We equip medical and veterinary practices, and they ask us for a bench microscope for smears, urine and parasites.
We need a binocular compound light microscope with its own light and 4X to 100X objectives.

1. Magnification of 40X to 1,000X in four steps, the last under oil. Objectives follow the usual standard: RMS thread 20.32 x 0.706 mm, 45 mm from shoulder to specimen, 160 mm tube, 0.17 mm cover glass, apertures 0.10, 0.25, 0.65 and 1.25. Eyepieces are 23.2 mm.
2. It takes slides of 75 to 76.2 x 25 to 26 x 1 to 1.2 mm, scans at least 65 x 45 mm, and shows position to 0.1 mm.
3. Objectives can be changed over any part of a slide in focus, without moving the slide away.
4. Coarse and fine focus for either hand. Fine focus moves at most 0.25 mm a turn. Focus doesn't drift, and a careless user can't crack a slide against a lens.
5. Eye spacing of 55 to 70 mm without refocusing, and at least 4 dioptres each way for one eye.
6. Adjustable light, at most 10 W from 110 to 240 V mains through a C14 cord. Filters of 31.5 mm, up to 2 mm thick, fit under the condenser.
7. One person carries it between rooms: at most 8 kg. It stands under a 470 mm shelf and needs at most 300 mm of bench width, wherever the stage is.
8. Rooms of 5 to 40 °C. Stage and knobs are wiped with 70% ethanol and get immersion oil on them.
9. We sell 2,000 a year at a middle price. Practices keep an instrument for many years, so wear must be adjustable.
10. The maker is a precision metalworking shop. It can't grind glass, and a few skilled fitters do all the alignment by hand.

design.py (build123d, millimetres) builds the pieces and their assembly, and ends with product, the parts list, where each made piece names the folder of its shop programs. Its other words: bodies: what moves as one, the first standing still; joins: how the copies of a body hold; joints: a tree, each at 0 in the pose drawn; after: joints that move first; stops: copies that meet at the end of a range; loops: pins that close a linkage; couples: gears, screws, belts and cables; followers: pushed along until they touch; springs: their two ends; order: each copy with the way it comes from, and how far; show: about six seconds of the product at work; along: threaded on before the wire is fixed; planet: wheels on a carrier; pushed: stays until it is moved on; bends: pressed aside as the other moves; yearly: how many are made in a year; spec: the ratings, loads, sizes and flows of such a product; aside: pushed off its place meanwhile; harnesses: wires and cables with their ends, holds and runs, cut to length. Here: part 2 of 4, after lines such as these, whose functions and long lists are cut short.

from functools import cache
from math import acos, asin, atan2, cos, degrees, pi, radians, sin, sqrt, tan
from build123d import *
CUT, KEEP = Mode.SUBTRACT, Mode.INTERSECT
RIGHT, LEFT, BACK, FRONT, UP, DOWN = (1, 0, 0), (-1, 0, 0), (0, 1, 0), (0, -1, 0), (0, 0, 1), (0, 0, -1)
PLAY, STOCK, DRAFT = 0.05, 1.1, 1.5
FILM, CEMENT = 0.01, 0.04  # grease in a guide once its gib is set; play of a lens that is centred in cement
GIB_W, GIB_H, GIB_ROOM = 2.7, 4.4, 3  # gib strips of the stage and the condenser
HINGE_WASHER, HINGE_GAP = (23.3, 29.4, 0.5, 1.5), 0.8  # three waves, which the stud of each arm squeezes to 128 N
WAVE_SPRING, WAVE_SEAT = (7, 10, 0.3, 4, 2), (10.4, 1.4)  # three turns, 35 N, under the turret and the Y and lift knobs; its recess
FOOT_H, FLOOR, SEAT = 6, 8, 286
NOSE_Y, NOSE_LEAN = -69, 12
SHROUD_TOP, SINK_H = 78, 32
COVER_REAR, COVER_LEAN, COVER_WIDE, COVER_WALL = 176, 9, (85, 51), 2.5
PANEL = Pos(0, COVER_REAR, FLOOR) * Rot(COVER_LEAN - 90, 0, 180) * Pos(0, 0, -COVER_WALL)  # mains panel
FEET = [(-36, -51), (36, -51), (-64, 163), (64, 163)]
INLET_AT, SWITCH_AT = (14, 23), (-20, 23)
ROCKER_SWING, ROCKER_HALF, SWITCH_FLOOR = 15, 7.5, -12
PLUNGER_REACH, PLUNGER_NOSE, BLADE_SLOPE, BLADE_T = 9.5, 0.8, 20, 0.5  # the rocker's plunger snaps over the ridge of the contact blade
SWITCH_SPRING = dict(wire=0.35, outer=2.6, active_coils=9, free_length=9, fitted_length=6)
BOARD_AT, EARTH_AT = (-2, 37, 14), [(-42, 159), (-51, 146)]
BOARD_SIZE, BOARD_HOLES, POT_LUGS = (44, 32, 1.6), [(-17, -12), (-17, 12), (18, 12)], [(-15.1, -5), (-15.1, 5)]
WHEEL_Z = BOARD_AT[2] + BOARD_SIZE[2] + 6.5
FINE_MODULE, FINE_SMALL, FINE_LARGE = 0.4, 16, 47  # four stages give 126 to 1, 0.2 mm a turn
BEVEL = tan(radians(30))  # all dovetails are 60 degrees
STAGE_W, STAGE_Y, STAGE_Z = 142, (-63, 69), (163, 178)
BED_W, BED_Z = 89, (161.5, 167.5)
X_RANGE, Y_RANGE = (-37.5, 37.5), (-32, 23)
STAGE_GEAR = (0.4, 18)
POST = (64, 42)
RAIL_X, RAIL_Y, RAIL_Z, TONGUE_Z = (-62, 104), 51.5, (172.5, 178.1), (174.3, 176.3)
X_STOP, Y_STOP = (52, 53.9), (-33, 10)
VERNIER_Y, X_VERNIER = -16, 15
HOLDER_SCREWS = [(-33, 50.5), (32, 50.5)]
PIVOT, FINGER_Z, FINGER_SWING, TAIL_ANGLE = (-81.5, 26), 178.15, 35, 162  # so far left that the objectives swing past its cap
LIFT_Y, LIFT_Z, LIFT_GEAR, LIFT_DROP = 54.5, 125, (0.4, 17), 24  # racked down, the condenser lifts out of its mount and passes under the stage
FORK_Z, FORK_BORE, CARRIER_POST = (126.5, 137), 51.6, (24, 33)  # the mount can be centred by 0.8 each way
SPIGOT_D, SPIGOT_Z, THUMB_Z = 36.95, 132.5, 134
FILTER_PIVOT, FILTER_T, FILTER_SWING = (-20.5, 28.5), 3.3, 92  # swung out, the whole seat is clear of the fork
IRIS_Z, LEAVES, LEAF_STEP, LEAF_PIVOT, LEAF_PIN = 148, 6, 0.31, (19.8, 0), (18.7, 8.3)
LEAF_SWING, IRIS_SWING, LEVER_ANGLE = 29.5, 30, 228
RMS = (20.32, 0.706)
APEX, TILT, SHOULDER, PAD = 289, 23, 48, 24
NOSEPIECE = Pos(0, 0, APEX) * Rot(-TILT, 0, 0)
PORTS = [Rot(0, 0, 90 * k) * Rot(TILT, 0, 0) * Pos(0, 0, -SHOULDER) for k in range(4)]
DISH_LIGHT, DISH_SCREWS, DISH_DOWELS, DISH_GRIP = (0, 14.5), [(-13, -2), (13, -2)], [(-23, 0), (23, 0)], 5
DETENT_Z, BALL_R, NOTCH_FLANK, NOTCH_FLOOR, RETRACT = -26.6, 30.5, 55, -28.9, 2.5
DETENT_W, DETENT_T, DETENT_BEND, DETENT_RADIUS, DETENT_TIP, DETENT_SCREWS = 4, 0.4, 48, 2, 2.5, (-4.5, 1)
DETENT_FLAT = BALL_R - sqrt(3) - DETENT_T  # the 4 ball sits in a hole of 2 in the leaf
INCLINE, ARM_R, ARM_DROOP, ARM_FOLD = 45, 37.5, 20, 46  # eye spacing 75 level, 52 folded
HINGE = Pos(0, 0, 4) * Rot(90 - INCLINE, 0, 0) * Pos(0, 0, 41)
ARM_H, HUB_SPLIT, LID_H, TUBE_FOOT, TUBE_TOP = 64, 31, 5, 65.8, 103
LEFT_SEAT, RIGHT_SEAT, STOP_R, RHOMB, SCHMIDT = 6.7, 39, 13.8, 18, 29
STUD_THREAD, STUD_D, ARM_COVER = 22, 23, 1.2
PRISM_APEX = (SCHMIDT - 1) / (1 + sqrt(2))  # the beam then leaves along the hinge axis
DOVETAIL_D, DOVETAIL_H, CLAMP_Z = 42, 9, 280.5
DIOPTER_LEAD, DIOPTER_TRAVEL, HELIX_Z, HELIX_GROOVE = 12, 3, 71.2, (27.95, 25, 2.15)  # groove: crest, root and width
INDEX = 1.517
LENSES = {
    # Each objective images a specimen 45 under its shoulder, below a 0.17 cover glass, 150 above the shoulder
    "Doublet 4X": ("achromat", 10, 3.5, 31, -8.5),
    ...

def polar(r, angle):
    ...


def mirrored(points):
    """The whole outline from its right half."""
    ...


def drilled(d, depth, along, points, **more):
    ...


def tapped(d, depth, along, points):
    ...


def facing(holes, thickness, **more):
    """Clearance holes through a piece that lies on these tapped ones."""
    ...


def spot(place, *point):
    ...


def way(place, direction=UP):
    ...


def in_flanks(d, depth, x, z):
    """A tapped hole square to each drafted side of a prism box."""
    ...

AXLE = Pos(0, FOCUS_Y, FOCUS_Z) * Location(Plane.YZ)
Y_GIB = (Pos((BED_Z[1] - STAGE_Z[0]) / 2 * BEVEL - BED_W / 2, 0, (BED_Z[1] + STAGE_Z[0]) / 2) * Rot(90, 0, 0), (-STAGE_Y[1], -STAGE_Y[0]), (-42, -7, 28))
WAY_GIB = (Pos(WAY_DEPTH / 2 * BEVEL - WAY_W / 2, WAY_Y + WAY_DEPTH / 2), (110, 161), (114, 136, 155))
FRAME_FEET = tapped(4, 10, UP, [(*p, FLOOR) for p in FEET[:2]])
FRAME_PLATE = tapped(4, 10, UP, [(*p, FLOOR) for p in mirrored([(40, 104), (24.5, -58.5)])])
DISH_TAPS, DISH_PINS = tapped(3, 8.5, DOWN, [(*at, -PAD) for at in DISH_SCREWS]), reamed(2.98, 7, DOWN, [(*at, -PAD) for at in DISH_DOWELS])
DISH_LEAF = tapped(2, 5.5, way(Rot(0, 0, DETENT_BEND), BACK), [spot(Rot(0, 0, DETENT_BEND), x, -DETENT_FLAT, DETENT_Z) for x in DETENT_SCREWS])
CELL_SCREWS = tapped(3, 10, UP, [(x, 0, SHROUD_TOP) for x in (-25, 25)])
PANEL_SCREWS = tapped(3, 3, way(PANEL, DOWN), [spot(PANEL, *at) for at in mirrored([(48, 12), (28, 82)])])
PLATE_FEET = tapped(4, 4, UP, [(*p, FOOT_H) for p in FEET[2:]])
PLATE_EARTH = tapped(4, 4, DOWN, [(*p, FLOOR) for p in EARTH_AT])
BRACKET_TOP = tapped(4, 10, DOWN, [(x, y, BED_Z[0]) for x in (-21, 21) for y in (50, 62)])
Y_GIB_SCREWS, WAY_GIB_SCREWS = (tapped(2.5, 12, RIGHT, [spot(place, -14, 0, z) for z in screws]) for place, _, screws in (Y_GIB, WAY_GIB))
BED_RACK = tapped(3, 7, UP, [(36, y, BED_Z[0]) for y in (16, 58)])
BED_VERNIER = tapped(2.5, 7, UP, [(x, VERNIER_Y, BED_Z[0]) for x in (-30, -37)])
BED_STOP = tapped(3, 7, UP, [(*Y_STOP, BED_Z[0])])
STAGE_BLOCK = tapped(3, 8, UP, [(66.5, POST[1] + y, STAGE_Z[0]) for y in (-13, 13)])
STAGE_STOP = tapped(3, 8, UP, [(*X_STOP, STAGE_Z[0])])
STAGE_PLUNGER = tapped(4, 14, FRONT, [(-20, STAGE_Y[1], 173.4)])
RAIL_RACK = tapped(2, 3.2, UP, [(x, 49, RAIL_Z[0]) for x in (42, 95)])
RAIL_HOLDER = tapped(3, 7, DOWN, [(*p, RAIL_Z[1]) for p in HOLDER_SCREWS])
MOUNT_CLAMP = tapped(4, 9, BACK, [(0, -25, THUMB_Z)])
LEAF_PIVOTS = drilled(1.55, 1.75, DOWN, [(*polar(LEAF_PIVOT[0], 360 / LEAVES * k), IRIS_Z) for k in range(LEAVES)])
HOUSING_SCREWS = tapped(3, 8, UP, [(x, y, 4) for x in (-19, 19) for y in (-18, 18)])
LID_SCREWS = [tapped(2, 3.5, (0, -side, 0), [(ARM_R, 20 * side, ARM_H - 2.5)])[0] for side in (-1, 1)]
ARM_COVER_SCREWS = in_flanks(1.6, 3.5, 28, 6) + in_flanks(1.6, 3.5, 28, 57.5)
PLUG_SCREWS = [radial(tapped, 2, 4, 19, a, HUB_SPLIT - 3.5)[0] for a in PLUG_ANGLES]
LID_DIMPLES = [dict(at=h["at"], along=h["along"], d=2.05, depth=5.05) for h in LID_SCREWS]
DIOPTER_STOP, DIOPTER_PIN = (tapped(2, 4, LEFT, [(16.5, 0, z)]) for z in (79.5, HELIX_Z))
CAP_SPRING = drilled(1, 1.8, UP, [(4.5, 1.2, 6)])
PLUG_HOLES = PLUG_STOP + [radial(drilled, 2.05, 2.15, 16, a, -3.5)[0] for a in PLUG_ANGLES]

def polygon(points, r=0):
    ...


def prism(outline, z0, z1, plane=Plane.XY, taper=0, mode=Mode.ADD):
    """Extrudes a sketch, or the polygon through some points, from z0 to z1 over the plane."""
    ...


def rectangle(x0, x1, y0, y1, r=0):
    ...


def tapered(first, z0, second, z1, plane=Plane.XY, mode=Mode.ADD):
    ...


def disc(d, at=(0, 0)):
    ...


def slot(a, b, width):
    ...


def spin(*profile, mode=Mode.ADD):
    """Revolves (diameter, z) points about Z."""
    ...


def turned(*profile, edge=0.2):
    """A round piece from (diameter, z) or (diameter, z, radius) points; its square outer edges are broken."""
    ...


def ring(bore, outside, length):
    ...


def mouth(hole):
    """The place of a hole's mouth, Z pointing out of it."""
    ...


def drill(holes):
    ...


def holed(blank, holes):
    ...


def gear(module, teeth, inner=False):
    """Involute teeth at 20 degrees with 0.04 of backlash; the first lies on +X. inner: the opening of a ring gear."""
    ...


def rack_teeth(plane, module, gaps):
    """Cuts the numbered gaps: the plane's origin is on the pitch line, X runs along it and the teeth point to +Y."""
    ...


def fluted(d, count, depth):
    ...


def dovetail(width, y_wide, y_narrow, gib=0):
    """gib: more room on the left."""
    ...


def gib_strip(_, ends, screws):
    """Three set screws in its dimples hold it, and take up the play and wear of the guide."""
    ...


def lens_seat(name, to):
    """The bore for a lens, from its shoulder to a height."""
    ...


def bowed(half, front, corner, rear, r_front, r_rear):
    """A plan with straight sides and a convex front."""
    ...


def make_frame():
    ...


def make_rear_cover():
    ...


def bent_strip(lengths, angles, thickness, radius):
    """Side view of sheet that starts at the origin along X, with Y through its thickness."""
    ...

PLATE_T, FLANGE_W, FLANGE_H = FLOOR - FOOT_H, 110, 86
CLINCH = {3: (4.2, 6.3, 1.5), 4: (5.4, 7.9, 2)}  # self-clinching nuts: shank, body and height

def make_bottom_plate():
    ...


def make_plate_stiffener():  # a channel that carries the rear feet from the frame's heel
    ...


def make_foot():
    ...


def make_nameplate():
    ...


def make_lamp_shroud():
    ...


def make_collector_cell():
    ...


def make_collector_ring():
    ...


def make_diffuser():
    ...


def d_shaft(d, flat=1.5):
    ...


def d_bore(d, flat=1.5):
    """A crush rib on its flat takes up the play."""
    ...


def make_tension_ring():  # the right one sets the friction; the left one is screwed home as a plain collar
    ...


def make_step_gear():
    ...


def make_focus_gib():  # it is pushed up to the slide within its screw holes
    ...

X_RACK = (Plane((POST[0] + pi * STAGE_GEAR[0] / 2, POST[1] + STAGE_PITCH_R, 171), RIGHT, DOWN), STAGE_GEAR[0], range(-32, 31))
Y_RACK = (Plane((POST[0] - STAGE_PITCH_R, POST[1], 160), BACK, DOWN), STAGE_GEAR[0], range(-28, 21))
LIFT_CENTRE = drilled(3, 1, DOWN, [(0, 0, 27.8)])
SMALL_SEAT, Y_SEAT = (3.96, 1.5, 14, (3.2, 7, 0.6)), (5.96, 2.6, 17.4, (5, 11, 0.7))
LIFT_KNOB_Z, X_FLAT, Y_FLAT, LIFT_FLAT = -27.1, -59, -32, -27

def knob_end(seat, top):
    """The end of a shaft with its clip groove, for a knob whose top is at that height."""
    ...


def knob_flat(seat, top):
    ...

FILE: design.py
def make_lift_pinion():
    with BuildPart() as shaft:
        end = knob_end(SMALL_SEAT, LIFT_KNOB_Z)
        add(turned((0, end[0][1]), *end, (3.96, -26.7), (5.96, -26.7), (5.96, -16), (5.7, -16), (5.7, 16), (8.46, 16), (8.46, 26.5), (11.5, 26.5), (11.5, 27.8), (0, 27.8), edge=0))
        prism(gear(*LIFT_GEAR), -5, 5)
        knob_flat(SMALL_SEAT, LIFT_FLAT)
        drill(LIFT_CENTRE)
    return shaft.part


def make_condenser_mount():
    low, high = FORK_Z
    return holed(turned((37, low), (50, low), (50, high), (64, high), (64, high + 2), (37, high + 2)), MOUNT_CLAMP)


def make_clamp_screw():
    return turned((0, 0), (1, 0), (4, 1.5 * BEVEL), (4, 20), (8.5, 20), (8.5, 30.8), (7, 31.5), (0, 31.5))


def make_filter_ring():  # for 31.5 filters to 2 thick; its two heels meet the carrier at the ends of its swing
    pivot = Vector(FILTER_PIVOT)
    corner = Vector(-CARRIER_POST[0], CARRIER_POST[1]) - pivot
    heels = [(11, corner.Y - 2), polar(8, degrees(atan2(corner.Y, corner.X) + asin(2 / corner.length)) + FILTER_SWING)]
    with BuildPart() as holder:
        with BuildSketch(Plane.XY.offset(FILTER_T)):
            add([disc(36), slot((0, 0), pivot, 8), slot((0, 0), (-38, -1), 6), *[slot(pivot, pivot + heel, 4) for heel in heels]])
        extrude(amount=-FILTER_T, taper=1)
        prism(disc(29) + disc(3.2, FILTER_PIVOT), 0, FILTER_T, mode=CUT)
        prism(disc(32), 1.2, FILTER_T, taper=-5, mode=CUT)
    return holder.part


def lever_notch():
    with BuildSketch() as notch:
        Polygon((0, 0), polar(30, LEVER_ANGLE), polar(30, LEVER_ANGLE + IRIS_SWING), align=None)
        for angle in (LEVER_ANGLE, LEVER_ANGLE + IRIS_SWING):
            add(Rot(0, 0, angle) * rectangle(0, 30, -2.5, 2.5))
    return notch.sketch


PORT_ENDS = [(-15, 143), (15, 143)]


def condenser_blank():
    neck = SPIGOT_D - 6 * BEVEL  # the thumb screw bears on this cone and draws the condenser down
    return turned((22.6, SPIGOT_Z), (SPIGOT_D, SPIGOT_Z), (SPIGOT_D, SPIGOT_Z + 0.5), (neck, SPIGOT_Z + 3.5), (neck, 137.5), (SPIGOT_D, 137.5), (SPIGOT_D, 139),
                  (50, 139), (50, 156), (47, 156), (47, 152.2), (46, 152.2), (46, IRIS_Z), (22.6, IRIS_Z))


def make_condenser_body():
    with BuildPart() as body:
        add(condenser_blank())
        prism(slot(*PORT_ENDS, 6.4), -30, 30, Plane.XZ, mode=CUT)  # port for phase inserts
        prism(lever_notch(), 150, 157, mode=CUT)
        drill(LEAF_PIVOTS)
    return body.part


def make_condenser_nose():
    return turned((43, 152.6), (47, 152.6), (47, 155.1), (46.2, 155.1), (46.2, 156), (50, 156), (50, 158), (34, 158), (34, 167), (26, 167), (26, 169.5), (18, 173.2), (18, 175), (16, 177.8),
                  *lens_seat("Condenser top lens", 175.1), (12.6, 175.1), (26, 165), *lens_seat("Condenser lens", 154.5), (43, 154.5))


def make_iris_leaf():  # its root lies on washers, and its free half always on the leaf below
    with BuildPart() as leaf:
        with BuildSketch():
            Circle(18)
            Circle(11, mode=CUT)
            Polygon((0, 0), polar(50, -8), polar(50, 60), polar(50, 135), align=None, mode=KEEP)
            add([slot(LEAF_PIVOT, LEAF_PIN, 4.2), polygon([(15, -2), (LEAF_PIVOT[0], -2), (18.7, 10.3), (9, 15.5)])])
            with Locations(LEAF_PIVOT, LEAF_PIN):
                Circle(0.78, mode=CUT)
        extrude(amount=0.3)
    return leaf.part


def iris_slot():
    """The ends of a leaf pin's way in the ring, from open to shut."""
    shut = Vector(LEAF_PIVOT) + (Vector(LEAF_PIN) - Vector(LEAF_PIVOT)).rotate(Axis.Z, LEAF_SWING)
    return Vector(LEAF_PIN), shut.rotate(Axis.Z, -IRIS_SWING)


def make_iris_ring():
    a, b = iris_slot()
    with BuildPart() as plate:
        with BuildSketch():
            add([disc(45.8), slot((0, 0), polar(40, LEVER_ANGLE), 5)])
            Circle(12, mode=CUT)
            add([Rot(0, 0, 360 / LEAVES * k) * slot(a + (a - b) * 0.03, b + (b - a) * 0.03, 1.6) for k in range(LEAVES)], mode=CUT)
        extrude(amount=1)
    return plate.part


# Stage
BED_HOLES = facing(BRACKET_TOP, BED_Z[1] - BED_Z[0] - FILM, countersink=9.4)


def make_stage_base():
    top, edge = BED_Z[1] - FILM, BED_W / 2 - FILM
    with BuildPart() as base:
        prism(mirrored([(edge - 6 * BEVEL, BED_Z[0]), (edge - BEVEL, BED_Z[1] - 1), (edge - BEVEL, top)]), -STAGE_Y[0], -STAGE_Y[1], Plane.XZ)
        prism(disc(38), *BED_Z, mode=CUT)
        drill(BED_HOLES + BED_RACK + BED_VERNIER + BED_STOP)
    return base.part


APERTURE = (-15, 15, -Y_RANGE[1] - 9.5, -Y_RANGE[0] + 9.5, 9)
Y_GROOVE = [(Y_STOP[0], Y_STOP[1] - end) for end in (Y_RANGE[0] + 0.5, Y_RANGE[1] - 0.5)]
X_GROOVE = [(X_STOP[0] - end, X_STOP[1]) for end in (X_RANGE[0] + 0.2, X_RANGE[1] - 0.2)]
X_GROOVE_W, X_GROOVE_Z = 3.4, 173.7
Y_TICKS = [(y, 4 if y % 5 == 0 else 2.5) for y in range(-45, 21)]  # y and length
X_TICKS = [(x, 5 if x % 5 == 0 else 3.5) for x in range(X_VERNIER - 42, X_VERNIER + 43)]
TICK_DEPTH, RAIL_FLOOR, RAIL_EDGE = 0.12, 169.7, RAIL_Y + 6.6
NOSE_ROOM, NOSE_ROOF = (-15, 15, -Y_RANGE[1] - 14, -Y_RANGE[0] + 14, 5.5), 173.5  # for the condenser's shoulder
STAGE_HOLES = STAGE_BLOCK + STAGE_STOP + STAGE_PLUNGER + facing(Y_GIB_SCREWS, STAGE_W / 2 + Y_GIB_SCREWS[0]["at"][0]) + Y_GIB_SCREWS


def stage_plan():
    with BuildSketch() as plan:
        add(rectangle(-STAGE_W / 2, STAGE_W / 2, *STAGE_Y))
        fillet(plan.vertices().group_by(Axis.Y)[0], 12)
    return plan.sketch


def make_stage_plate():
    low, top = STAGE_Z
    with BuildPart() as plate:
        prism(stage_plan(), low, top)
        prism(dovetail(BED_W, BED_Z[1], low, GIB_ROOM), -80, 80, Plane.XZ, mode=CUT)
        prism(rectangle(*APERTURE), low, top, mode=CUT)
        prism(rectangle(*NOSE_ROOM), low, NOSE_ROOF, mode=CUT)
        track = mirrored([(6.6, RAIL_FLOOR), (6.6, TONGUE_Z[0]), (5.2, TONGUE_Z[0]), (5.2, TONGUE_Z[1]), (6.6, TONGUE_Z[1]), (6.6, top)])
        prism(Pos(RAIL_Y, 0) * polygon(track), -80, 80, Plane.YZ, mode=CUT)
        prism(disc(9, POST), low, RAIL_Z[0] + 0.1, mode=CUT)
        prism(slot(*Y_GROOVE, 4), low, 170, mode=CUT)
        for ticks, plane, edge, inward in ((Y_TICKS, Plane.YZ, -STAGE_W / 2, 1), (X_TICKS, Plane.XZ, -RAIL_EDGE, -1)):
            add([prism([(at - TICK_DEPTH, top), (at, top - TICK_DEPTH), (at + TICK_DEPTH, top)], edge, edge + inward * length, plane, mode=Mode.PRIVATE) for at, length in ticks], mode=CUT)
        drill(STAGE_HOLES)
    return plate.part


def make_y_gib():
    return gib_strip(*Y_GIB)


def make_lift_gib():
    return gib_strip(*WAY_GIB)


def make_x_carriage():
    low, high = TONGUE_Z[0] - PLAY, TONGUE_Z[1] + PLAY
    with BuildPart() as rail:
        prism(Pos(RAIL_Y, 0) * polygon(mirrored([(6.5, RAIL_Z[0]), (6.5, low), (5.15, low), (5.15, high), (6.5, high), (6.5, RAIL_Z[1])])), *RAIL_X, Plane.YZ)
        prism(slot(*X_GROOVE, X_GROOVE_W), RAIL_Z[0], X_GROOVE_Z, mode=CUT)
        drill(RAIL_RACK + RAIL_HOLDER)
    return rail.part


X_RACK_HOLES, Y_RACK_HOLES, BLOCK_HOLES = facing(RAIL_RACK, 2.5, countersink=4.5), facing(BED_RACK, 4), facing(STAGE_BLOCK, 10)


def make_x_rack():
    with BuildPart() as rack:
        prism(rectangle(23, RAIL_X[1] - 0.9, X_RACK[0].origin.Y - STAGE_GEAR[0], 52), RAIL_Z[0] - 2.5, RAIL_Z[0])
        rack_teeth(*X_RACK)
        drill(X_RACK_HOLES)
    return rack.part


def make_y_rack():
    with BuildPart() as rack:
        tips = Y_RACK[0].origin.X + STAGE_GEAR[0]
        prism(rectangle(tips - 30, tips, 6, 68), BED_Z[0] - 4, BED_Z[0])
        rack_teeth(*Y_RACK)
        drill(Y_RACK_HOLES)
    return rack.part


BLOCK_Z, BLOCK_PLAN = STAGE_Z[0] - 10, (56, STAGE_W / 2, POST[1] - 18, POST[1] + 18, 1)
Y_GEAR_Z, Y_KNOB_Z = BLOCK_Z + 4.35, BLOCK_Z - 28 + WAVE_SEAT[1] - WAVE_SPRING[4]
X_GEAR_Z = Y_GEAR_Z + 5.05
X_KNOB_Z = X_GEAR_Z + X_FLAT


def block_recess():
    return rectangle(50, 61.5, POST[1] - 23, POST[1] + 23) + slot((56, POST[1]), POST, 10.6)


def make_knob_block():
    with BuildPart() as block:
        prism(rectangle(*BLOCK_PLAN), BLOCK_Z, STAGE_Z[0])
        prism(block_recess(), BLOCK_Z + 4.2, STAGE_Z[0], mode=CUT)
        prism(disc(10, POST), BLOCK_Z, STAGE_Z[0], mode=CUT)
        drill(BLOCK_HOLES)
    return block.part


def make_knob_post():
    d, depth = WAVE_SEAT
    return turned((6, depth - 28), (d, depth - 28), (d, -28), (14, -28), (14, 0), (8.9, 0), (8.9, 1.3), (10, 1.3), (10, 4.3), (6, 4.3))


def make_y_pinion():
    with BuildPart() as tube:
        end = knob_end(Y_SEAT, Y_KNOB_Z - Y_GEAR_Z)
        add(turned((4, end[0][1]), *end, (5.96, 1), (4, 1), edge=0))
        knob_flat(Y_SEAT, Y_FLAT)
        prism(gear(*STAGE_GEAR) - disc(4), 0, 5)
    return tube.part


def make_x_pinion():
    with BuildPart() as shaft:
        end = knob_end(SMALL_SEAT, X_FLAT)
        add(turned((0, end[0][1]), *end, (3.96, 1), (0, 1)))
        knob_flat(SMALL_SEAT, X_FLAT)
        prism(gear(*STAGE_GEAR), 0, 10)
    return shaft.part


def fluted_knob(d, seat):
    """A cup that hangs below z = 0, with a hub that is pushed onto the flat of its shaft."""
    shaft, flat, hub, _ = seat
    height = hub + 3
    with BuildPart() as knob:
        tapered(fluted(d, 20, 0.7), -height, fluted(d - 0.6, 20, 0.7), 0)
        spin((d - 4, 0), (d + 2, 0), (d + 2, -3), mode=CUT)
        spin((0, -height), (d - 5, -height), (d - 5.7, -2.5), (shaft + 4.6, -2.5), (shaft + 4, -hub), (shaft + 0.5, -hub), (shaft + 0.2, -5.8), (0, -5.8), mode=CUT)
        prism(d_bore(shaft - 0.01, flat), 0, -6, mode=CUT)
    return knob.part


def make_y_knob():
    return fluted_knob(29, Y_SEAT)


def make_small_knob():
    return fluted_knob(25.5, SMALL_SEAT)


VERNIER_X, VERNIER_T = (-78, -STAGE_W / 2 - 0.3, -25), 3.5
VERNIER_TICKS = [VERNIER_Y + 0.9 * k for k in range(-5, 6)]


def make_vernier():
    outer, edge, inner = VERNIER_X
    low, top = BED_Z[0] - VERNIER_T, STAGE_Z[1]
    with BuildPart() as angle:
        prism([(outer, low), (inner, low), (inner, BED_Z[0]), (edge, BED_Z[0]), (edge, top), (outer, top)], -VERNIER_Y - 6, -VERNIER_Y + 6, Plane.XZ)
        for y in VERNIER_TICKS:
            prism([(y - TICK_DEPTH, top), (y, top - TICK_DEPTH), (y + TICK_DEPTH, top)], edge - 3, edge, Plane.YZ, mode=CUT)
        drill(facing(BED_VERNIER, VERNIER_T))
    return angle.part


HOLDER_T = 1  # it passes under the 100X in focus
HOLDER_TICKS = [[(X_VERNIER + 0.9 * k, y) for y in (56, 59)] for k in range(-5, 6)]


def make_slide_holder():
    """Its jaw and the finger take a slide of 75 to 76.2 x 25 to 26."""
    with BuildPart() as holder:
        with BuildSketch():
            add(polygon([(PIVOT[0] + 6, 59), (PIVOT[0] + 6, 44), (PIVOT[0] + 10, 40), (PIVOT[0] + 10, 28), (-26, 28), (-22, 40), (22, 40), (24, 28), (37, 28), (37, 13), (46, 13), (46, 59)], 0.5))
            with Locations(*HOLDER_SCREWS):
                Circle(1.6, mode=CUT)
        extrude(amount=HOLDER_T)
        for (x, y0), (_, y1) in HOLDER_TICKS:
            prism(rectangle(x - 0.075, x + 0.075, y0, y1), HOLDER_T - 0.3, HOLDER_T, mode=CUT)
    return holder.part


ARM_HOLES = drilled(3.8, 3, DOWN, [(0, 0, 2)], ream=4.03) + drilled(1, 3, DOWN, [(4.5, -1.2, 2)])


def make_finger_arm():
    with BuildPart() as arm:
        prism(disc(17) + polygon([(-2, 4), (7, -3), (15, 14), (15, 33), (6, 33), (3, 12)], 1), 0, 2)
        drill(ARM_HOLES)
    return arm.part


TAIL_LEGS, TAIL_BEND, TAIL_R, TAIL_W, FINGER_T = (15, 13), 32, 5, 5, 0.8


def finger_blade():
    """The flat of the finger; its two heels meet the holder at the ends of its swing."""
    heel = Vector(10, 8).rotate(Axis.Z, FINGER_SWING)
    with BuildSketch() as blade:
        with BuildLine():
            ThreePointArc((20, -10), (35, -29), (54, -43))
            ThreePointArc((54, -43), (57.5, -42), (57, -38.5))
            ThreePointArc((57, -38.5), (44, -21.5), (36, -5))
            Polyline((36, -5), (32, 0), (13, 0), (13, 2), (4, 2), heel, (-1, 8), (-7.3, -4), (20, -10))
        make_face()
        Circle(8.5)
    return blade.sketch


def make_finger():
    with BuildPart() as finger:
        prism(finger_blade(), 0, FINGER_T)
        prism(bent_strip(TAIL_LEGS, [TAIL_BEND], FINGER_T, TAIL_R), -TAIL_W / 2, TAIL_W / 2, Plane.XZ.rotated((0, 0, TAIL_ANGLE)))
        prism(disc(4.05), 0, FINGER_T, mode=CUT)
    return finger.part


def make_finger_cap():
    return holed(turned((13, 0), (17.5, 0), (17.5, 9, 1.8), (3.97, 9), (3.97, 6), (13, 6)), CAP_SPRING)


SPRING_WIRE, SPRING_R, SPRING_COILS, SPRING_PITCH, SPRING_KNEE, SPRING_LEG = 0.8, 4.5, 4, 0.9, 1.2, 1.5


def make_finger_spring():
    height = SPRING_COILS * SPRING_PITCH
    with BuildPart() as spring:
        add(Pos(0, 0, -SPRING_WIRE / 2) * ring(2 * SPRING_R - SPRING_WIRE, 2 * SPRING_R + SPRING_WIRE, height + SPRING_WIRE))
        for side, z in ((-1, 0), (1, height)):
            prism(disc(SPRING_WIRE, (SPRING_R, side * SPRING_KNEE)), z, z + side * (SPRING_KNEE + SPRING_LEG))
    return spring.part


def make_holder_screw():
    return turned((0, -6), (3, -6), (3, -0.9), (2.3, -0.9), (2.3, 0), (6, 0), (6, 1), (8, 1), (8, 6), (0, 6))


# Nosepiece, about the point where the four objective axes meet
def make_nosepiece_dish():
    with BuildPart() as dish:
        add(turned((0, -PAD), (63.6, -PAD), (63.6, -30), (57.9, -30), (57.9, -32.7), (55, -32.7), (55, -34.3), (12, -43.4), (0, -43.4)))
        prism(disc(19, DISH_LIGHT), -50, 0, mode=CUT)
        for angle, flat in DISH_FLATS:
            prism(Rot(0, 0, angle) * rectangle(-20, 20, -35, -flat), -PAD, NOTCH_FLOOR, mode=CUT)
        drill(DISH_HOLES + tapped(4, 8.4, UP, [(0, 0, -43.4)]))
    return dish.part


DISH_HOLES = DISH_TAPS + DISH_PINS + DISH_LEAF
DISH_FLATS = [(0, DETENT_FLAT - 1.5), (DETENT_BEND, DETENT_FLAT)]  # room behind the leaf, and its seat
DETENT_HALF = (DETENT_FLAT - DETENT_RADIUS) * tan(radians(DETENT_BEND / 2))  # from the middle of each flat to the bend
DETENT_LEGS = (DETENT_HALF + DETENT_TIP, DETENT_HALF + 4)


def make_detent_leaf():  # it presses the ball into the notch with 4 N, and holds it without play
    with BuildPart() as leaf:
        prism(bent_strip(DETENT_LEGS, [DETENT_BEND], DETENT_T, DETENT_RADIUS), -DETENT_W / 2, DETENT_W / 2, Plane.XZ)
        prism(disc(2, (DETENT_TIP, 0)), 0, DETENT_T, mode=CUT)
        foot = Plane(Pos(DETENT_TIP, 0, DETENT_FLAT + DETENT_T) * Rot(0, -DETENT_BEND, 0)).offset(-DETENT_FLAT)
        for x in DETENT_SCREWS:
            prism(disc(2.2, (x, 0)), -1, 1, foot, mode=CUT)
    return leaf.part


def notches():
    """The ball lies on both flanks of each vee."""
    apex = Vector(BALL_R + 2 / sin(radians(NOTCH_FLANK)), 0)
    return [Rot(0, 0, 90 * k) * polygon([apex, apex - polar(9, -NOTCH_FLANK), apex - polar(9, NOTCH_FLANK)], 1.3) for k in range(4)]


def turret_blank():
    d, depth = WAVE_SEAT
    return turned((64, -25.3), (65, -24.5), (70, -24.5), (70, -32), (68.4, -32), (68.4, -33.1), (70, -33.1), (70, -35), (67, -35), (67, -37.5), (64, -40.2), (20, -49.5),
                  (d, -49.5), (d, depth - 49.5), (6, depth - 49.5), (6, -44.2), (12, -44.2), (57, -34.6), (57, -33), (64, -33))


def make_turret():
    with BuildPart() as turret:
        add(turret_blank())
        for port in PORTS:
            prism(disc(24), 0, -5, Plane(port), mode=CUT)
            prism(disc(RMS[0]), 0, 8, Plane(port), mode=CUT)
        for notch in notches():
            prism(notch, -PAD, NOTCH_FLOOR, mode=CUT)
    return turret.part


def make_turret_stud():
    with BuildPart() as stud:
        add(turned((0, 7), (4, 7), (4, 1.1), (3, 1.1), (3, 0), (5.97, 0), (5.97, -6.7), (12.5, -6.7), (12.5, -9), (0, -9)))
        prism(rectangle(-7, 7, -0.75, 0.75), -9, -8, mode=CUT)
    return stud.part


DRAG_SPRING = dict(wire=0.5, outer=5, active_coils=7, free_length=15.2, fitted_length=8.7)
TIP_SPRING = dict(wire=0.6, outer=14, active_coils=4, free_length=24, fitted_length=12)


def coil(wire, outer, fitted_length, **_):
    return ring(outer - 2 * wire, outer, fitted_length)


def make_drag_spring():
    return coil(**DRAG_SPRING)


def make_tip_spring():
    return coil(**TIP_SPRING)


# Objectives, with the shoulder at z = 0. Each nose is turned in its mount until it is parfocal, 0.3 each way, and locked with cement.
def make_objective_mount():
    return turned((10, 4.5), (19.3, 4.5), (RMS[0], 4), (RMS[0], 1.1), (19.3, 1.1), (19.3, 0), (23.5, 0), (23.5, -16.5), (19, -16.5), (19, -11.5), (14.4, -11.5), (14.4, -2), (10, -2))


def objective_nose(*front):
    return turned((19, -12.5), (19, -15.6), (18.2, -15.6), (18.2, -16.8), (21.5, -16.8), *front)


def make_nose_4x():
    return objective_nose((21.5, -28.5), (17.5, -33), (16.5, -33), (16.5, -35.5), (14, -35.5), (8.5, -31), (8.5, -8.5), *lens_seat("Doublet 4X", -6), (13, -6), (13, -12.5))


def make_nose_10x():
    return objective_nose((21.5, -32.5), (14.5, -40.5), (6, -40.5), (6, -38), *lens_seat("Doublet 10X", -23.5), *lens_seat("Rear doublet 10X", -20), (15, -20), (15, -12.5))


def make_nose_sprung():
    return objective_nose((21.5, -33), (15, -40.5), (13.1, -40.5), (13.1, -33), (15, -33), (15, -12.5))


def make_lens_sleeve():
    return turned((11.2, -14), (14.96, -14), (14.96, -33), (13, -33), (13, -41.5), (11, -41.5), (11, -37.5), (11.2, -37.5))


def cell_lenses(power):
    return [f"{name} {power}" for name in ("Front lens", "Middle doublet", "Rear doublet")]


def lens_cell(power, lip):
    """The front lens is cemented in the lip, flush with the tip."""
    front, middle, rear = cell_lenses(power)
    bore, tip, throat = LENSES[front][1] + 0.03, LENSES[front][4], LENSES[middle][1] - 1
    return turned((10, -35), (10, -38), (11, -38), (11, -40.6), (10.2, -40.6), (10.2, -41.5), (13, -41.5), (13, -43), (9, tip), (bore, tip), (bore, tip + lip),
                  (throat, tip + lip), (throat, LENSES[middle][4]), *lens_seat(middle, LENSES[rear][4]), *lens_seat(rear, -35))


def make_lens_cell_40x():
    return lens_cell("40X", 1.6)


def make_lens_cell_100x():
    return lens_cell("100X", 0.5)


# Head, with the seat on the arm at z = 0
def make_head_dovetail():
    lip, neck = DOVETAIL_D - BEVEL, DOVETAIL_D - 16 * BEVEL
    return holed(turned((lip, -DOVETAIL_H), (lip, 0.5 - DOVETAIL_H), (neck, 8 - DOVETAIL_H), (neck, 0), (61, 0), (61, 3), (15, 3), (15, -5), *lens_seat("Tube lens", -DOVETAIL_H)), DOVETAIL_HOLES)


def make_head_floor():  # it shuts the housing, and its window locates the inclining prism
    with BuildPart() as floor:
        with BuildSketch():
            add(bowed(32.2, -39.7, -31.7, 33.7, 6, 4))
            add([rectangle(-RHOMB / 2 - 0.1, RHOMB / 2 + 0.1, -PRISM_APEX - 0.1, SCHMIDT - PRISM_APEX + 0.1), *[disc(3.2, hole["at"][:2]) for hole in HOUSING_SCREWS]], mode=CUT)
        extrude(amount=1)
    return floor.part


DOVETAIL_HOLES = facing(HOUSING_SCREWS, 4, countersink=7)
HOUSING_STOP = drilled(1.8, 4.2, way(HINGE, DOWN), [spot(HINGE, *polar(STOP_R, ARM_DROOP), 0)], ream=1.98)


@cache
def housing_body(wall):
    with BuildPart() as body:
        tapered(*[v for z, less in ((0.4, wall), (55, wall + 1.5)) for v in (bowed(35.5 - less, less - 43, less - 35, 37 - less, 9 - wall, 7 - wall), z)])
        with BuildSketch(Plane.YZ):
            with BuildLine():
                ThreePointArc((38 - wall, 6), (21 - 0.7 * wall, 31 - 0.7 * wall), (-16, 54 - wall))
                Polyline((-16, 54 - wall), (-16, 60), (45, 60), (45, 6), (38 - wall, 6))
            make_face()
        extrude(amount=40, both=True, mode=CUT)
        split(bisect_by=Plane(HINGE).offset(-1 - 1.5 * wall), keep=Keep.BOTTOM)
        fillet(body.faces().sort_by_distance(HINGE.position)[0].edges(), 1.5 if wall else 3)
    return body.part


def housing_casting():
    with BuildPart() as housing:
        for hole in HOUSING_SCREWS:
            prism(disc(6, hole["at"][:2]), 3.5, 50, taper=-DRAFT)
        add(housing_body(0), mode=KEEP)
        add(housing_body(0) - housing_body(3))
        add(HINGE * turned((0, -1.5), (36, -1.5), (31, 0.5), (0, 0.5)))
    return housing.part


def make_head_housing():
    with BuildPart() as housing:
        add(housing_casting())
        prism(disc(40), 0, 2, Plane(HINGE), mode=CUT)
        prism(disc(STUD_THREAD), 0, -8, Plane(HINGE), mode=CUT)
        for hole in HOUSING_SCREWS:
            prism(disc(10, hole["at"][:2]), 0, 4, mode=CUT)
        drill(HOUSING_SCREWS + HOUSING_STOP)
    return housing.part


STUD_HOLES = drilled(2, 2, DOWN, [(x, 0, 6.2) for x in (-12.9, 12.9)])  # for a pin spanner


def hinge_stud(*inner_end):
    under = 4 + HINGE_GAP
    return holed(turned(*inner_end, (STUD_THREAD, -5), (STUD_THREAD, -1.3), (STUD_THREAD - 1, -1.3), (STUD_THREAD - 1, 0), (STUD_D - 0.04, 0), (STUD_D - 0.04, under),
                        (29.6, under), (29.6, 6.2), (RHOMB, 6.2)), STUD_HOLES)


def make_hinge_stud():
    return hinge_stud((RHOMB, -5))


def make_relay_tube():  # the stud of the left arm, drawn out to hold the relay lens
    return hinge_stud((RHOMB, -27), *lens_seat("Relay lens", -29), (20.8, -29), (20.8, -5))


def make_hinge_plug():
    """Two set screws in its dimples hold it, and set the angle of its stop pin."""
    return holed(turned((STUD_THREAD, -6), (31.96, -6), (31.96, -1), (37.5, -1), (37.5, 0), (STUD_THREAD, 0)), PLUG_HOLES)


def arm_plan(less):
    """The outline of an arm's box, set in by less. One of its two inner faces meets one of the other arm's when the head is folded."""
    half, lean = 20 - less, radians(90 - ARM_FOLD)
    apex = less / sin(lean)
    with BuildSketch() as plan:
        with BuildLine():
            Polyline((55 - less, half), (apex + half / tan(lean), half), (apex, 0), (apex + half / tan(lean), -half), (55 - less, -half))
            ThreePointArc((55 - less, -half), (58 - less, 0), (55 - less, half))
        make_face()
        fillet(plan.vertices(), 1.5)
    return plan.sketch


PRISM_SEAT = (8, 26, -RHOMB / 2 - 0.3, RHOMB / 2 + 0.3)  # two screws swing the prism on it until the images agree, and it is then cemented


def arm_casting(hub_low, hub_high, seat, swing):
    """A prism box on a hub. The stop pin runs in the groove under the hub through the given angles."""
    top, low, high = ARM_H + 0.5, hub_low - 0.5, hub_high + 0.5
    with BuildPart() as room:
        tapered(arm_plan(3.7), 3, arm_plan(2.5), top)
        prism([(33.5, 0), (70, 0), (70, 40)], -30, 30, Plane.XZ, mode=CUT)
        spin((0, 0), (46.4, 0), (44, top), (0, top), mode=CUT)
    with BuildPart() as arm:
        tapered(arm_plan(1.1), 0.5, arm_plan(0), top)
        prism([(37, 0), (73.5, 0), (73.5, 40)], -30, 30, Plane.XZ, mode=CUT)
        spin((0, 0), (36, 0), (36, top), (0, top), mode=CUT)
        if hub_low:  # room for the other arm's hub
            spin((0, 0), (39.6, 0), (38.5, low), (0, low), mode=CUT)
        else:
            spin((0, high), (38.5, high), (39.8, top), (0, top), mode=CUT)
        spin((STUD_D - 0.8, low), (36.8, low), (38, high), (31.2, high), (30.2, hub_low + 4), (STUD_D - 1.2, hub_low + 4))
        add(room.part, mode=CUT)
        prism(rectangle(*PRISM_SEAT), seat + 0.4, top, taper=-DRAFT, mode=CUT)
        with BuildSketch(Plane.XY.offset(low)):
            with BuildLine(mode=Mode.PRIVATE):
                track = CenterArc((0, 0), STOP_R, 180 - swing[1] + 0.8, swing[1] - swing[0] - 1.6)
            SlotArc(track, 2.4)
        extrude(amount=2.4, mode=CUT)
    return arm.part


LEFT_ARM = (0, HUB_SPLIT - 1, LEFT_SEAT, (-ARM_DROOP, ARM_FOLD - ARM_DROOP))
RIGHT_ARM = (HUB_SPLIT, ARM_H, RIGHT_SEAT, (2 * (ARM_DROOP - ARM_FOLD), 2 * ARM_DROOP))


def prism_screws(seat):
    return in_flanks(3, 4, 31, seat + RHOMB / 2)


def arm_holes(hub_low, seat):
    return LID_SCREWS + ARM_COVER_SCREWS + prism_screws(seat) + ([] if hub_low else PLUG_SCREWS)


def machined_arm(hub_low, hub_high, seat, swing):
    with BuildPart() as arm:
        add(arm_casting(hub_low, hub_high, seat, swing))
        split(bisect_by=Plane.XY.offset(ARM_H), keep=Keep.BOTTOM)
        spin((0, hub_low - 1), (38.3, hub_low - 1), (38.3, hub_low), (STUD_D, hub_low), (STUD_D, hub_low + 5), (0, hub_low + 5), mode=CUT)
        if not hub_low:  # bored for the hinge plug
            spin((0, hub_high + 1), (38.3, hub_high + 1), (38.3, hub_high), (32, hub_high), (32, hub_high - 6), (0, hub_high - 6), mode=CUT)
        prism(rectangle(*PRISM_SEAT), seat, seat + 1, mode=CUT)
        drill(arm_holes(hub_low, seat))
    return arm.part


def make_left_arm():
    return machined_arm(*LEFT_ARM)


def make_right_arm():
    return machined_arm(*RIGHT_ARM)


def arm_wrap(out):
    """The outer end of a prism box, grown by out."""
    with BuildPart() as body:
        tapered(arm_plan(1.1 - out), 0.5, arm_plan(-out), ARM_H)
        prism([(37 + 1.35 * out, 0), (73.5 + 1.35 * out, 0), (73.5 + 1.35 * out, 40)], -30, 30, Plane.XZ, mode=CUT)
        prism([(-9, 0), (25, 0), (23.8, 70), (-9, 70)], -30, 30, Plane.XZ, mode=CUT)
    return body.part


ARM_COVER_HOLES = facing(ARM_COVER_SCREWS, ARM_COVER + PLAY)


def arm_cover_moulding():
    return arm_wrap(ARM_COVER + PLAY) - arm_wrap(PLAY)


def make_arm_cover():
    return holed(arm_cover_moulding(), ARM_COVER_HOLES)


def lid_casting():
    with BuildPart() as lid:
        tapered(arm_plan(2.6), ARM_H, arm_plan(2.8), ARM_H - 5)
        spin((0, ARM_H - 5), (45, ARM_H - 5), (44.4, ARM_H), (0, ARM_H), mode=CUT)
        tapered(arm_plan(0.1), ARM_H, arm_plan(0.25), ARM_H + LID_H)
        chamfer(lid.faces().sort_by(Axis.Z)[-1].edges(), 1)
        spin((0, ARM_H), (39.4, ARM_H), (39.8, ARM_H + LID_H), (0, ARM_H + LID_H), mode=CUT)
        prism(disc(32, (ARM_R, 0)), TUBE_FOOT, ARM_H + LID_H, taper=-3, mode=CUT)
        prism(rectangle(19, 23, -0.3, 0.3), ARM_H + LID_H - 0.3, ARM_H + LID_H, mode=CUT)  # index of the eye spacing and dioptre scales
        prism(disc(22.4, (ARM_R, 0)), TUBE_FOOT, ARM_H - 5, taper=-3, mode=CUT)
    return lid.part


def make_arm_lid():
    with BuildPart() as lid:
        add(lid_casting())
        prism(disc(24, (ARM_R, 0)), TUBE_FOOT, ARM_H - 5, mode=CUT)
        drill(LID_DIMPLES)
    return lid.part


def make_scale_disc():
    with BuildPart() as cap:
        add(turned((0, 8), (38.2, 8), (38.6, 0), (33.6, 0), (33.2, 5.5), (0, 5.5), edge=0))
        for spacing in (55, 60, 62.5, 65, 67.5, 70, 72.5, 75):  # eye spacing, read against the left arm
            angle = 180 + 2 * acos(spacing / 2 / ARM_R) * 180 / pi
            prism(Rot(0, 0, angle) * rectangle(15.5 if spacing % 5 else 14, 18.5, -0.2, 0.2), 7.75, 8, mode=CUT)
    return cap.part


TUBE_SPIGOT = [(19, 60), (24.05, 60), (24.05, TUBE_FOOT)]  # knurled; the dioptre tube is pressed in with its zero at the index
TUBE_KNURL = (24.05, 60.5, TUBE_FOOT - 1)
TUBE_GRIP = [(31.5, 76), (35.5, 90), (35.5, TUBE_TOP - 1), (34, TUBE_TOP), (23.25, TUBE_TOP), (23.25, 87.5)]
DIOPTER_TICKS = [polar(16.35, 180 + 18 * k) for k in range(-5, 6)]  # one dioptre each

def make_eyepiece_tube():
    return turned(*TUBE_SPIGOT, (31.5, TUBE_FOOT), *TUBE_GRIP, (19, 87.5))


def diopter_blank():
    crest = HELIX_GROOVE[0]
    return turned(*TUBE_SPIGOT, (crest, TUBE_FOOT), (crest, 75.5), (22, 75.5), (22, 83.5), (crest, 83.5), (crest, 84.5), (19, 84.5), edge=0)


def make_diopter_tube():
    _, root, width = HELIX_GROOVE
    with BuildPart() as tube:
        add(diopter_blank())
        with BuildLine() as path:
            Helix(DIOPTER_LEAD, DIOPTER_LEAD, root / 2)
        groove = sweep(Plane.XZ * rectangle(root / 2, 15, -width / 2, width / 2), path.line, is_frenet=True, mode=Mode.PRIVATE)
        add([Pos(0, 0, HELIX_Z - k * DIOPTER_LEAD) * groove for k in (-1, 0, 1)], mode=CUT)
    return tube.part


def make_diopter_ring():
    with BuildPart() as sleeve:
        add(turned((28, 69), (31.5, 69), *TUBE_GRIP, (28, 87.5)))
        for at in DIOPTER_TICKS:
            prism(disc(1.5, at), 69, 73, mode=CUT)
        drill(DIOPTER_STOP + DIOPTER_PIN)
    return sleeve.part


def make_eyepiece_barrel():
    """A 23.2 barrel with a field stop of 18, 10 below the shoulder."""
    return turned((21, -15), (23.2, -15), (23.2, 0), (33.5, 0), (33.5, 22), (29.2, 22), (29.2, 22.9), (30, 22.9), (30, 25.5), (27.1, 25.5), (27.1, 22), (24.1, 22), (24.1, 5),
                  (21, 5), (21, -9.5), (18, -9.5), (18, -10.5), (21, -10.5))


def make_eyepiece_cap():
    return turned((30, 22), (33.5, 22), (33.5, 29, 1), (29.5, 29), (25, 27), (25, 26.3), (30, 26.3))


# Bought parts
@cache
def screw(kind, d, length):
    """A screw whose bearing face is at z = 0; for countersunk and set screws, its top."""
    shank = [(d, 0.12 * d - length), (0.77 * d, -length), (0, -length)]
    wide, high = {"cap": (1.5 * d + 1, d), "pan": (5.6 if d == 3 else 2 * d, 0.8 * d)}.get(kind, (d, 0))
    head = {"cap": [(wide, high), (wide, 0), (d, 0)], "pan": [(0.6 * wide, high), (wide, 0.45 * high), (wide, 0), (d, 0)], "sunk": [(2.24 * d, 0), (d, -0.62 * d)], "set": [(d, 0)]}
    with BuildPart() as piece:
        spin((0, high), *head[kind], *shank)
        cross = rectangle(-d / 2, d / 2, -d / 8, d / 8) + rectangle(-d / 8, d / 8, -d / 2, d / 2)
        prism(cross if kind == "pan" else [polar(d * (0.46 if kind == "cap" else 0.29), 60 * k) for k in range(6)], high, high - d / 2, mode=CUT)
    return piece.part


def nut(d, flats, height):
    with BuildPart() as piece:
        prism(polygon([polar(flats / sqrt(3), 60 * k) for k in range(6)]) - disc(d), 0, height)
    return piece.part


def e_clip(seat):
    """It lies under the hub of a knob whose top is at z = 0."""
    _, _, hub, (groove, outside, thickness) = seat
    with BuildPart() as clip:
        prism(disc(outside) - disc(groove) - rectangle(0, outside, -0.42 * groove, 0.42 * groove), 0, thickness)
    return Pos(0, 0, -hub - thickness) * clip.part


def wave_washer(bore, outside, thickness, _, gap):
    with BuildPart() as washer:
        with BuildSketch(Plane.XZ):
            with BuildLine():
                arcs = [ThreePointArc((-outside / 2 - 0.02, z), (0, z + gap + 0.2 - thickness), (outside / 2 + 0.02, z)) for z in (-0.1, thickness - 0.1)]
                for end in (0, 1):
                    Line(*[arc @ end for arc in arcs])
            make_face()
        extrude(amount=outside, both=True)
        prism(disc(outside) - disc(bore), -1, 3, mode=KEEP)
    return washer.part


def hinge_washer(bore, outside, thickness, free):
    middle, rise = (HINGE_GAP - thickness) / 2, (free - thickness) / 2
    with BuildPart() as washer:
        with BuildLine(mode=Mode.PRIVATE):
            rims = [Spline([(*polar(d / 2, a), middle + rise * cos(radians(3 * a))) for a in range(0, 360, 15)], periodic=True) for d in (bore, outside)]
        extrude(Face.make_surface_from_curves(*rims), thickness, UP)
    return washer.part


def wave_spring(bore, outside, thickness, _, gap):
    end = [(outside - 1, thickness), (outside, thickness), (outside, 0), (bore, 0), (bore, thickness), (bore + 1, thickness)]
    return turned(*[(d, z - 0.1) for d, z in end], *[(d, gap + 0.1 - z) for d, z in end[::-1]], edge=0)


@cache
def lens(d, thickness, focal, conic=0):
    """Flat on z = 0 and curved on top, inside a flat rim."""
    radius = (INDEX - 1) * focal
    clear = min(abs(radius) / sqrt(1 + conic), 0.45 * d)
    crown = [(r, thickness - r * r / radius / (1 + sqrt(1 - (1 + conic) * (r / radius) ** 2))) for r in (clear * k / 4 for k in range(5))]
    with BuildPart() as glass:
        with BuildSketch(Plane.XZ):
            with BuildLine():
                Polyline(crown[0], (0, 0), (d / 2, 0), (d / 2, crown[-1][1]), crown[-1])
                Spline(*crown) if conic else ThreePointArc(*crown[::2])
            make_face()
        revolve(axis=Axis.Z)
    return glass.part


def optic(name, turn=0):
    """A listed lens on its seat."""
    kind, d, thickness, focal, seat = LENSES[name]
    return Pos(0, 0, seat) * Rot(turn, 0, 0) * lens(d, thickness, focal, -0.6 if "aspheric" in kind else 0)


def glass_prism(points, width):
    with BuildPart() as glass:
        prism(points, -width / 2, width / 2, Plane.XZ)
    return glass.part


def rhomboid(splitter):
    """With the splitter goes a block on the exit face, so that both eyes look through the same length of glass."""
    half = RHOMB / 2
    top = [(ARM_R + half, 2 * RHOMB), (ARM_R - half, 2 * RHOMB), (ARM_R - half, RHOMB), (-half, RHOMB)] if splitter else [(half, RHOMB)]
    return glass_prism([(-half, 0), (ARM_R - half, 0), (ARM_R + half, RHOMB), *top], RHOMB)


def clinch_nut(d):
    shank, body, height = CLINCH[d]
    return turned((d, -0.9), (shank, -0.9), (shank, 0), (body, 0), (body, height), (d, height), edge=0)


def plunger():
    """Its ball is pushed in by half of its 0.8 stroke."""
    with BuildPart() as piece:
        prism(disc(4), -9, 0)
        prism(rectangle(-2, 2, -0.3, 0.3), -0.7, 0, mode=CUT)
        with Locations((0, 0, -8.15)):
            Sphere(1.25)
    return piece.part


def unit(*boxes, holes=(), hollow=None):
    """A bought unit from boxes (width, height, z0, z1) about its middle."""
    with BuildPart() as piece:
        for w, h, z0, z1 in boxes:
            prism(rectangle(-w / 2, w / 2, -h / 2, h / 2), z0, z1)
        for at, d in holes:
            prism(disc(d, at), -50, 50, mode=CUT)
        if hollow:
            w, h, z0, z1 = hollow
            prism(rectangle(-w / 2, w / 2, -h / 2, h / 2), z0, z1, mode=CUT)
    return piece.part


def mains_inlet():
    """IEC C14 with a fuse drawer: pins 4 x 2, 14 apart, the earth pin 4 off."""
    with BuildPart() as inlet:
        add(unit((35, 30, 0, 2.5), (32, 27, -20, 0), (33.2, 8, -3.1, -2.1)))
        prism([(-13, -12), (-1, -12), (3.5, -7), (3.5, 7), (-1, 12), (-13, 12)], 2.5, -15, mode=CUT)
        for x, y, tip in ((-7, -7, -2), (-7, 7, -2), (-3, 0, 1)):
            prism(rectangle(x - 2, x + 2, y - 1, y + 1), -15, tip)
        prism(rectangle(6.5, 15, -12, 12, 1), 2.5, 3.5)
    return inlet.part


def switch_case():
    """The rocker turns in its side walls, and stops on a ledge at either end."""
    ledge = -ROCKER_HALF * sin(radians(ROCKER_SWING / 2))
    with BuildPart() as case:
        add(unit((21, 15, 0, 2), (19, 12.7, -14, 0), (20.2, 6, -3.1, -2.1), hollow=(15.6, 9.9, ledge, 2)))
        prism(rectangle(-6, 6, -3, 3), SWITCH_FLOOR, 0, mode=CUT)
        prism(disc(2.05), -5.8, 5.8, Plane.XZ, mode=CUT)
    return case.part


def rocker():
    """Its hollow stem holds the spring and guides the plunger."""
    with BuildPart() as key:
        prism([(-ROCKER_HALF, 0), (ROCKER_HALF, 0), (7.2, 3.8), (0, 3.2), (-7.2, 3.8)], -4.9, 4.9, Plane.XZ)
        prism(disc(2), -5.7, 5.7, Plane.XZ)
        prism(disc(4.4), -8.5, 0)
        prism(disc(2.8), -8.5, 0, mode=CUT)
    return key.part


def switch_plunger():
    seat = -SWITCH_SPRING["fitted_length"]
    with BuildPart() as pin:
        spin((0, seat), (2.7, seat), (2.7, 1 - PLUNGER_REACH), (1.4, -PLUNGER_REACH), (0, -PLUNGER_REACH))
        with Locations((0, 0, -PLUNGER_REACH)):
            Sphere(PLUNGER_NOSE)
    return pin.part


def switch_blade():
    slope = radians(BLADE_SLOPE)
    ridge = -(PLUNGER_REACH * cos(slope + radians(ROCKER_SWING / 2)) + PLUNGER_NOSE) / cos(slope)
    with BuildPart() as blade:
        with BuildSketch(Plane.XZ) as side:
            for z, radius, mode in ((ridge, 0.8, Mode.ADD), (ridge - BLADE_T / cos(slope), 0.8 - BLADE_T, CUT)):
                half = (z - SWITCH_FLOOR) / tan(slope)
                Polygon((-half, SWITCH_FLOOR), (half, SWITCH_FLOOR), (0, z), align=None, mode=mode)
                fillet(side.vertices().sort_by_distance((0, z))[0], radius)
        extrude(amount=2.9, both=True)
    return blade.part


def led_star():
    """The usual star: 20 across its flats, with six M3 notches on a circle of 19."""
    with BuildPart() as star:
        prism([polar(20 / sqrt(3), 60 * k) for k in range(6)], 0, 1.6)
        add(Pos(0, 0, 1.6) * lens(7, 4.5, 6.3))
        for angle in range(0, 360, 60):
            prism(slot(polar(9.5, angle), polar(13, angle), 3.2), 0, 1.6, mode=CUT)
    return star.part


def pot_shaft():
    with BuildPart() as shaft:
        prism(disc(6), -3, 3)
        prism(d_shaft(6), 3, 14)
    return shaft.part


def pot_body():
    with BuildPart() as body:
        prism(rectangle(-4.9, 4.9, -6.5, 5.5), -7.5, 0)
        prism(disc(6.05), -3, 0, mode=CUT)
    return body.part


def meshed(turn, teeth, other, toward):
    """How a gear is turned that meshes with one turned by turn, lying in the direction toward from it."""
    return toward + 180 + 180 / other - (turn - toward) * teeth / other


ENDS = [AXLE, AXLE * Rot(180, 0, 0)]  # right and left; the reduction gears ride in the right knob
LIFT = Pos(0, LIFT_Y, LIFT_Z) * Location(Plane.YZ) * Rot(0, 0, 180)
DIMMER = Pos(BOARD_AT[0] - BOARD_SIZE[0] / 2, BOARD_AT[1], WHEEL_Z) * Location(Plane.YZ) * Rot(0, 180, 0)
SWITCH = PANEL * Pos(*SWITCH_AT)
ROCKER = SWITCH * Rot(0, ROCKER_SWING / 2, 0)
PLUNGER_SEAT = ROCKER * Pos(0, 0, -SWITCH_SPRING["fitted_length"])
FINGER = Pos(*PIVOT, FINGER_Z)
HEAD = Pos(0, 0, SEAT)
ARMS = [HEAD * HINGE * Rot(0, 0, 180 + ARM_DROOP), HEAD * HINGE * Rot(0, 0, -ARM_DROOP)]  # left and right
TUBES = [arm * Pos(ARM_R, 0, 0) for arm in ARMS]
EYES = [tube * Pos(0, 0, TUBE_TOP) for tube in TUBES]
OBJECTIVES = [NOSEPIECE * PORTS[k] for k in (3, 0, 1, 2)]  # 4X, 10X, 40X, 100X
LEAF_PLACES = [Pos(0, 0, IRIS_Z + FILM + LEAF_STEP * k) * Rot(0, 0, -360 / LEAVES * k) for k in range(LEAVES)]
CLAMP_TIP = DOVETAIL_D / 2 - (CLAMP_Z - 0.5 - SEAT + DOVETAIL_H) * BEVEL
THUMB_TIP = SPIGOT_D / 2 - (THUMB_Z - SPIGOT_Z - 1) * BEVEL
FILTER = Pos(0, 0, FORK_Z[0] - FILTER_T - FILM)
DETENT = NOSEPIECE * Pos(-DETENT_TIP, -DETENT_FLAT - DETENT_T, DETENT_Z) * Rot(-90, 0, 0)

if __name__ == "__main__":
    idler_turn = meshed(0, FINE_LARGE, FINE_SMALL, 180)
    outer_turn = meshed(idler_turn, FINE_LARGE, FINE_SMALL, 0)
    step_gear, tension_ring, small_knob, clamp_screw, gib = make_step_gear(), make_tension_ring(), make_small_knob(), make_clamp_screw(), make_focus_gib()

    def copies(piece, places, *shift):
        return [place * Pos(*shift) * piece for place in places]

    def screws(holes, grip, *size):
        return copies(screw(*size), map(mouth, holes), 0, 0, grip)

    assembly = Compound(children=[
        Pos() * make_frame(),  # Frame-1
        Pos() * make_rear_cover(),  # Rear cover-1
        Pos() * make_bottom_plate(),  # Bottom plate-1
        Pos() * make_plate_stiffener(),  # Plate stiffener-1
        *copies(make_foot(), [Pos(*p) for p in FEET]),  # Foot
        *screws(FRAME_FEET, 4, "pan", 4, 12),  # Front foot screw
        *screws(PLATE_FEET, 2, "pan", 4, 8),  # Rear foot screw
        *copies(clinch_nut(4), [Pos(*p, FLOOR) for p in FEET[2:]]),  # Foot nut
        *copies(clinch_nut(3), [mouth(hole) * Rot(180, 0, 0) for hole in PANEL_SCREWS], 0, 0, PLATE_T),  # Plate nut
        *copies(clinch_nut(4), [mouth(hole) * Rot(180, 0, 0) for hole in PLATE_EARTH], 0, 0, PLATE_T),  # Earth nut
        *screws(FRAME_PLATE, PLATE_T, "pan", 4, 10),  # Plate screw
        *screws(PANEL_SCREWS, COVER_WALL, "pan", 3, 6),  # Cover screw
        Pos(0, NOSE_Y, FLOOR) * Rot(90 - NOSE_LEAN, 0, 0) * Pos(0, 13.5) * make_nameplate(),  # Nameplate-1
        Pos() * make_lamp_shroud(),  # Lamp shroud-1
        Pos() * make_collector_cell(),  # Collector cell-1
        *screws(CELL_SCREWS, SHROUD_TOP - 51, "cap", 3, 35),  # Collector screw
        Pos(0, 0, 79.5) * make_diffuser(),  # Diffuser-1
        Pos(0, 0, 85) * lens(44, 4.6, 167),  # Collector lens-1
        Pos() * make_collector_ring(),  # Collector ring-1
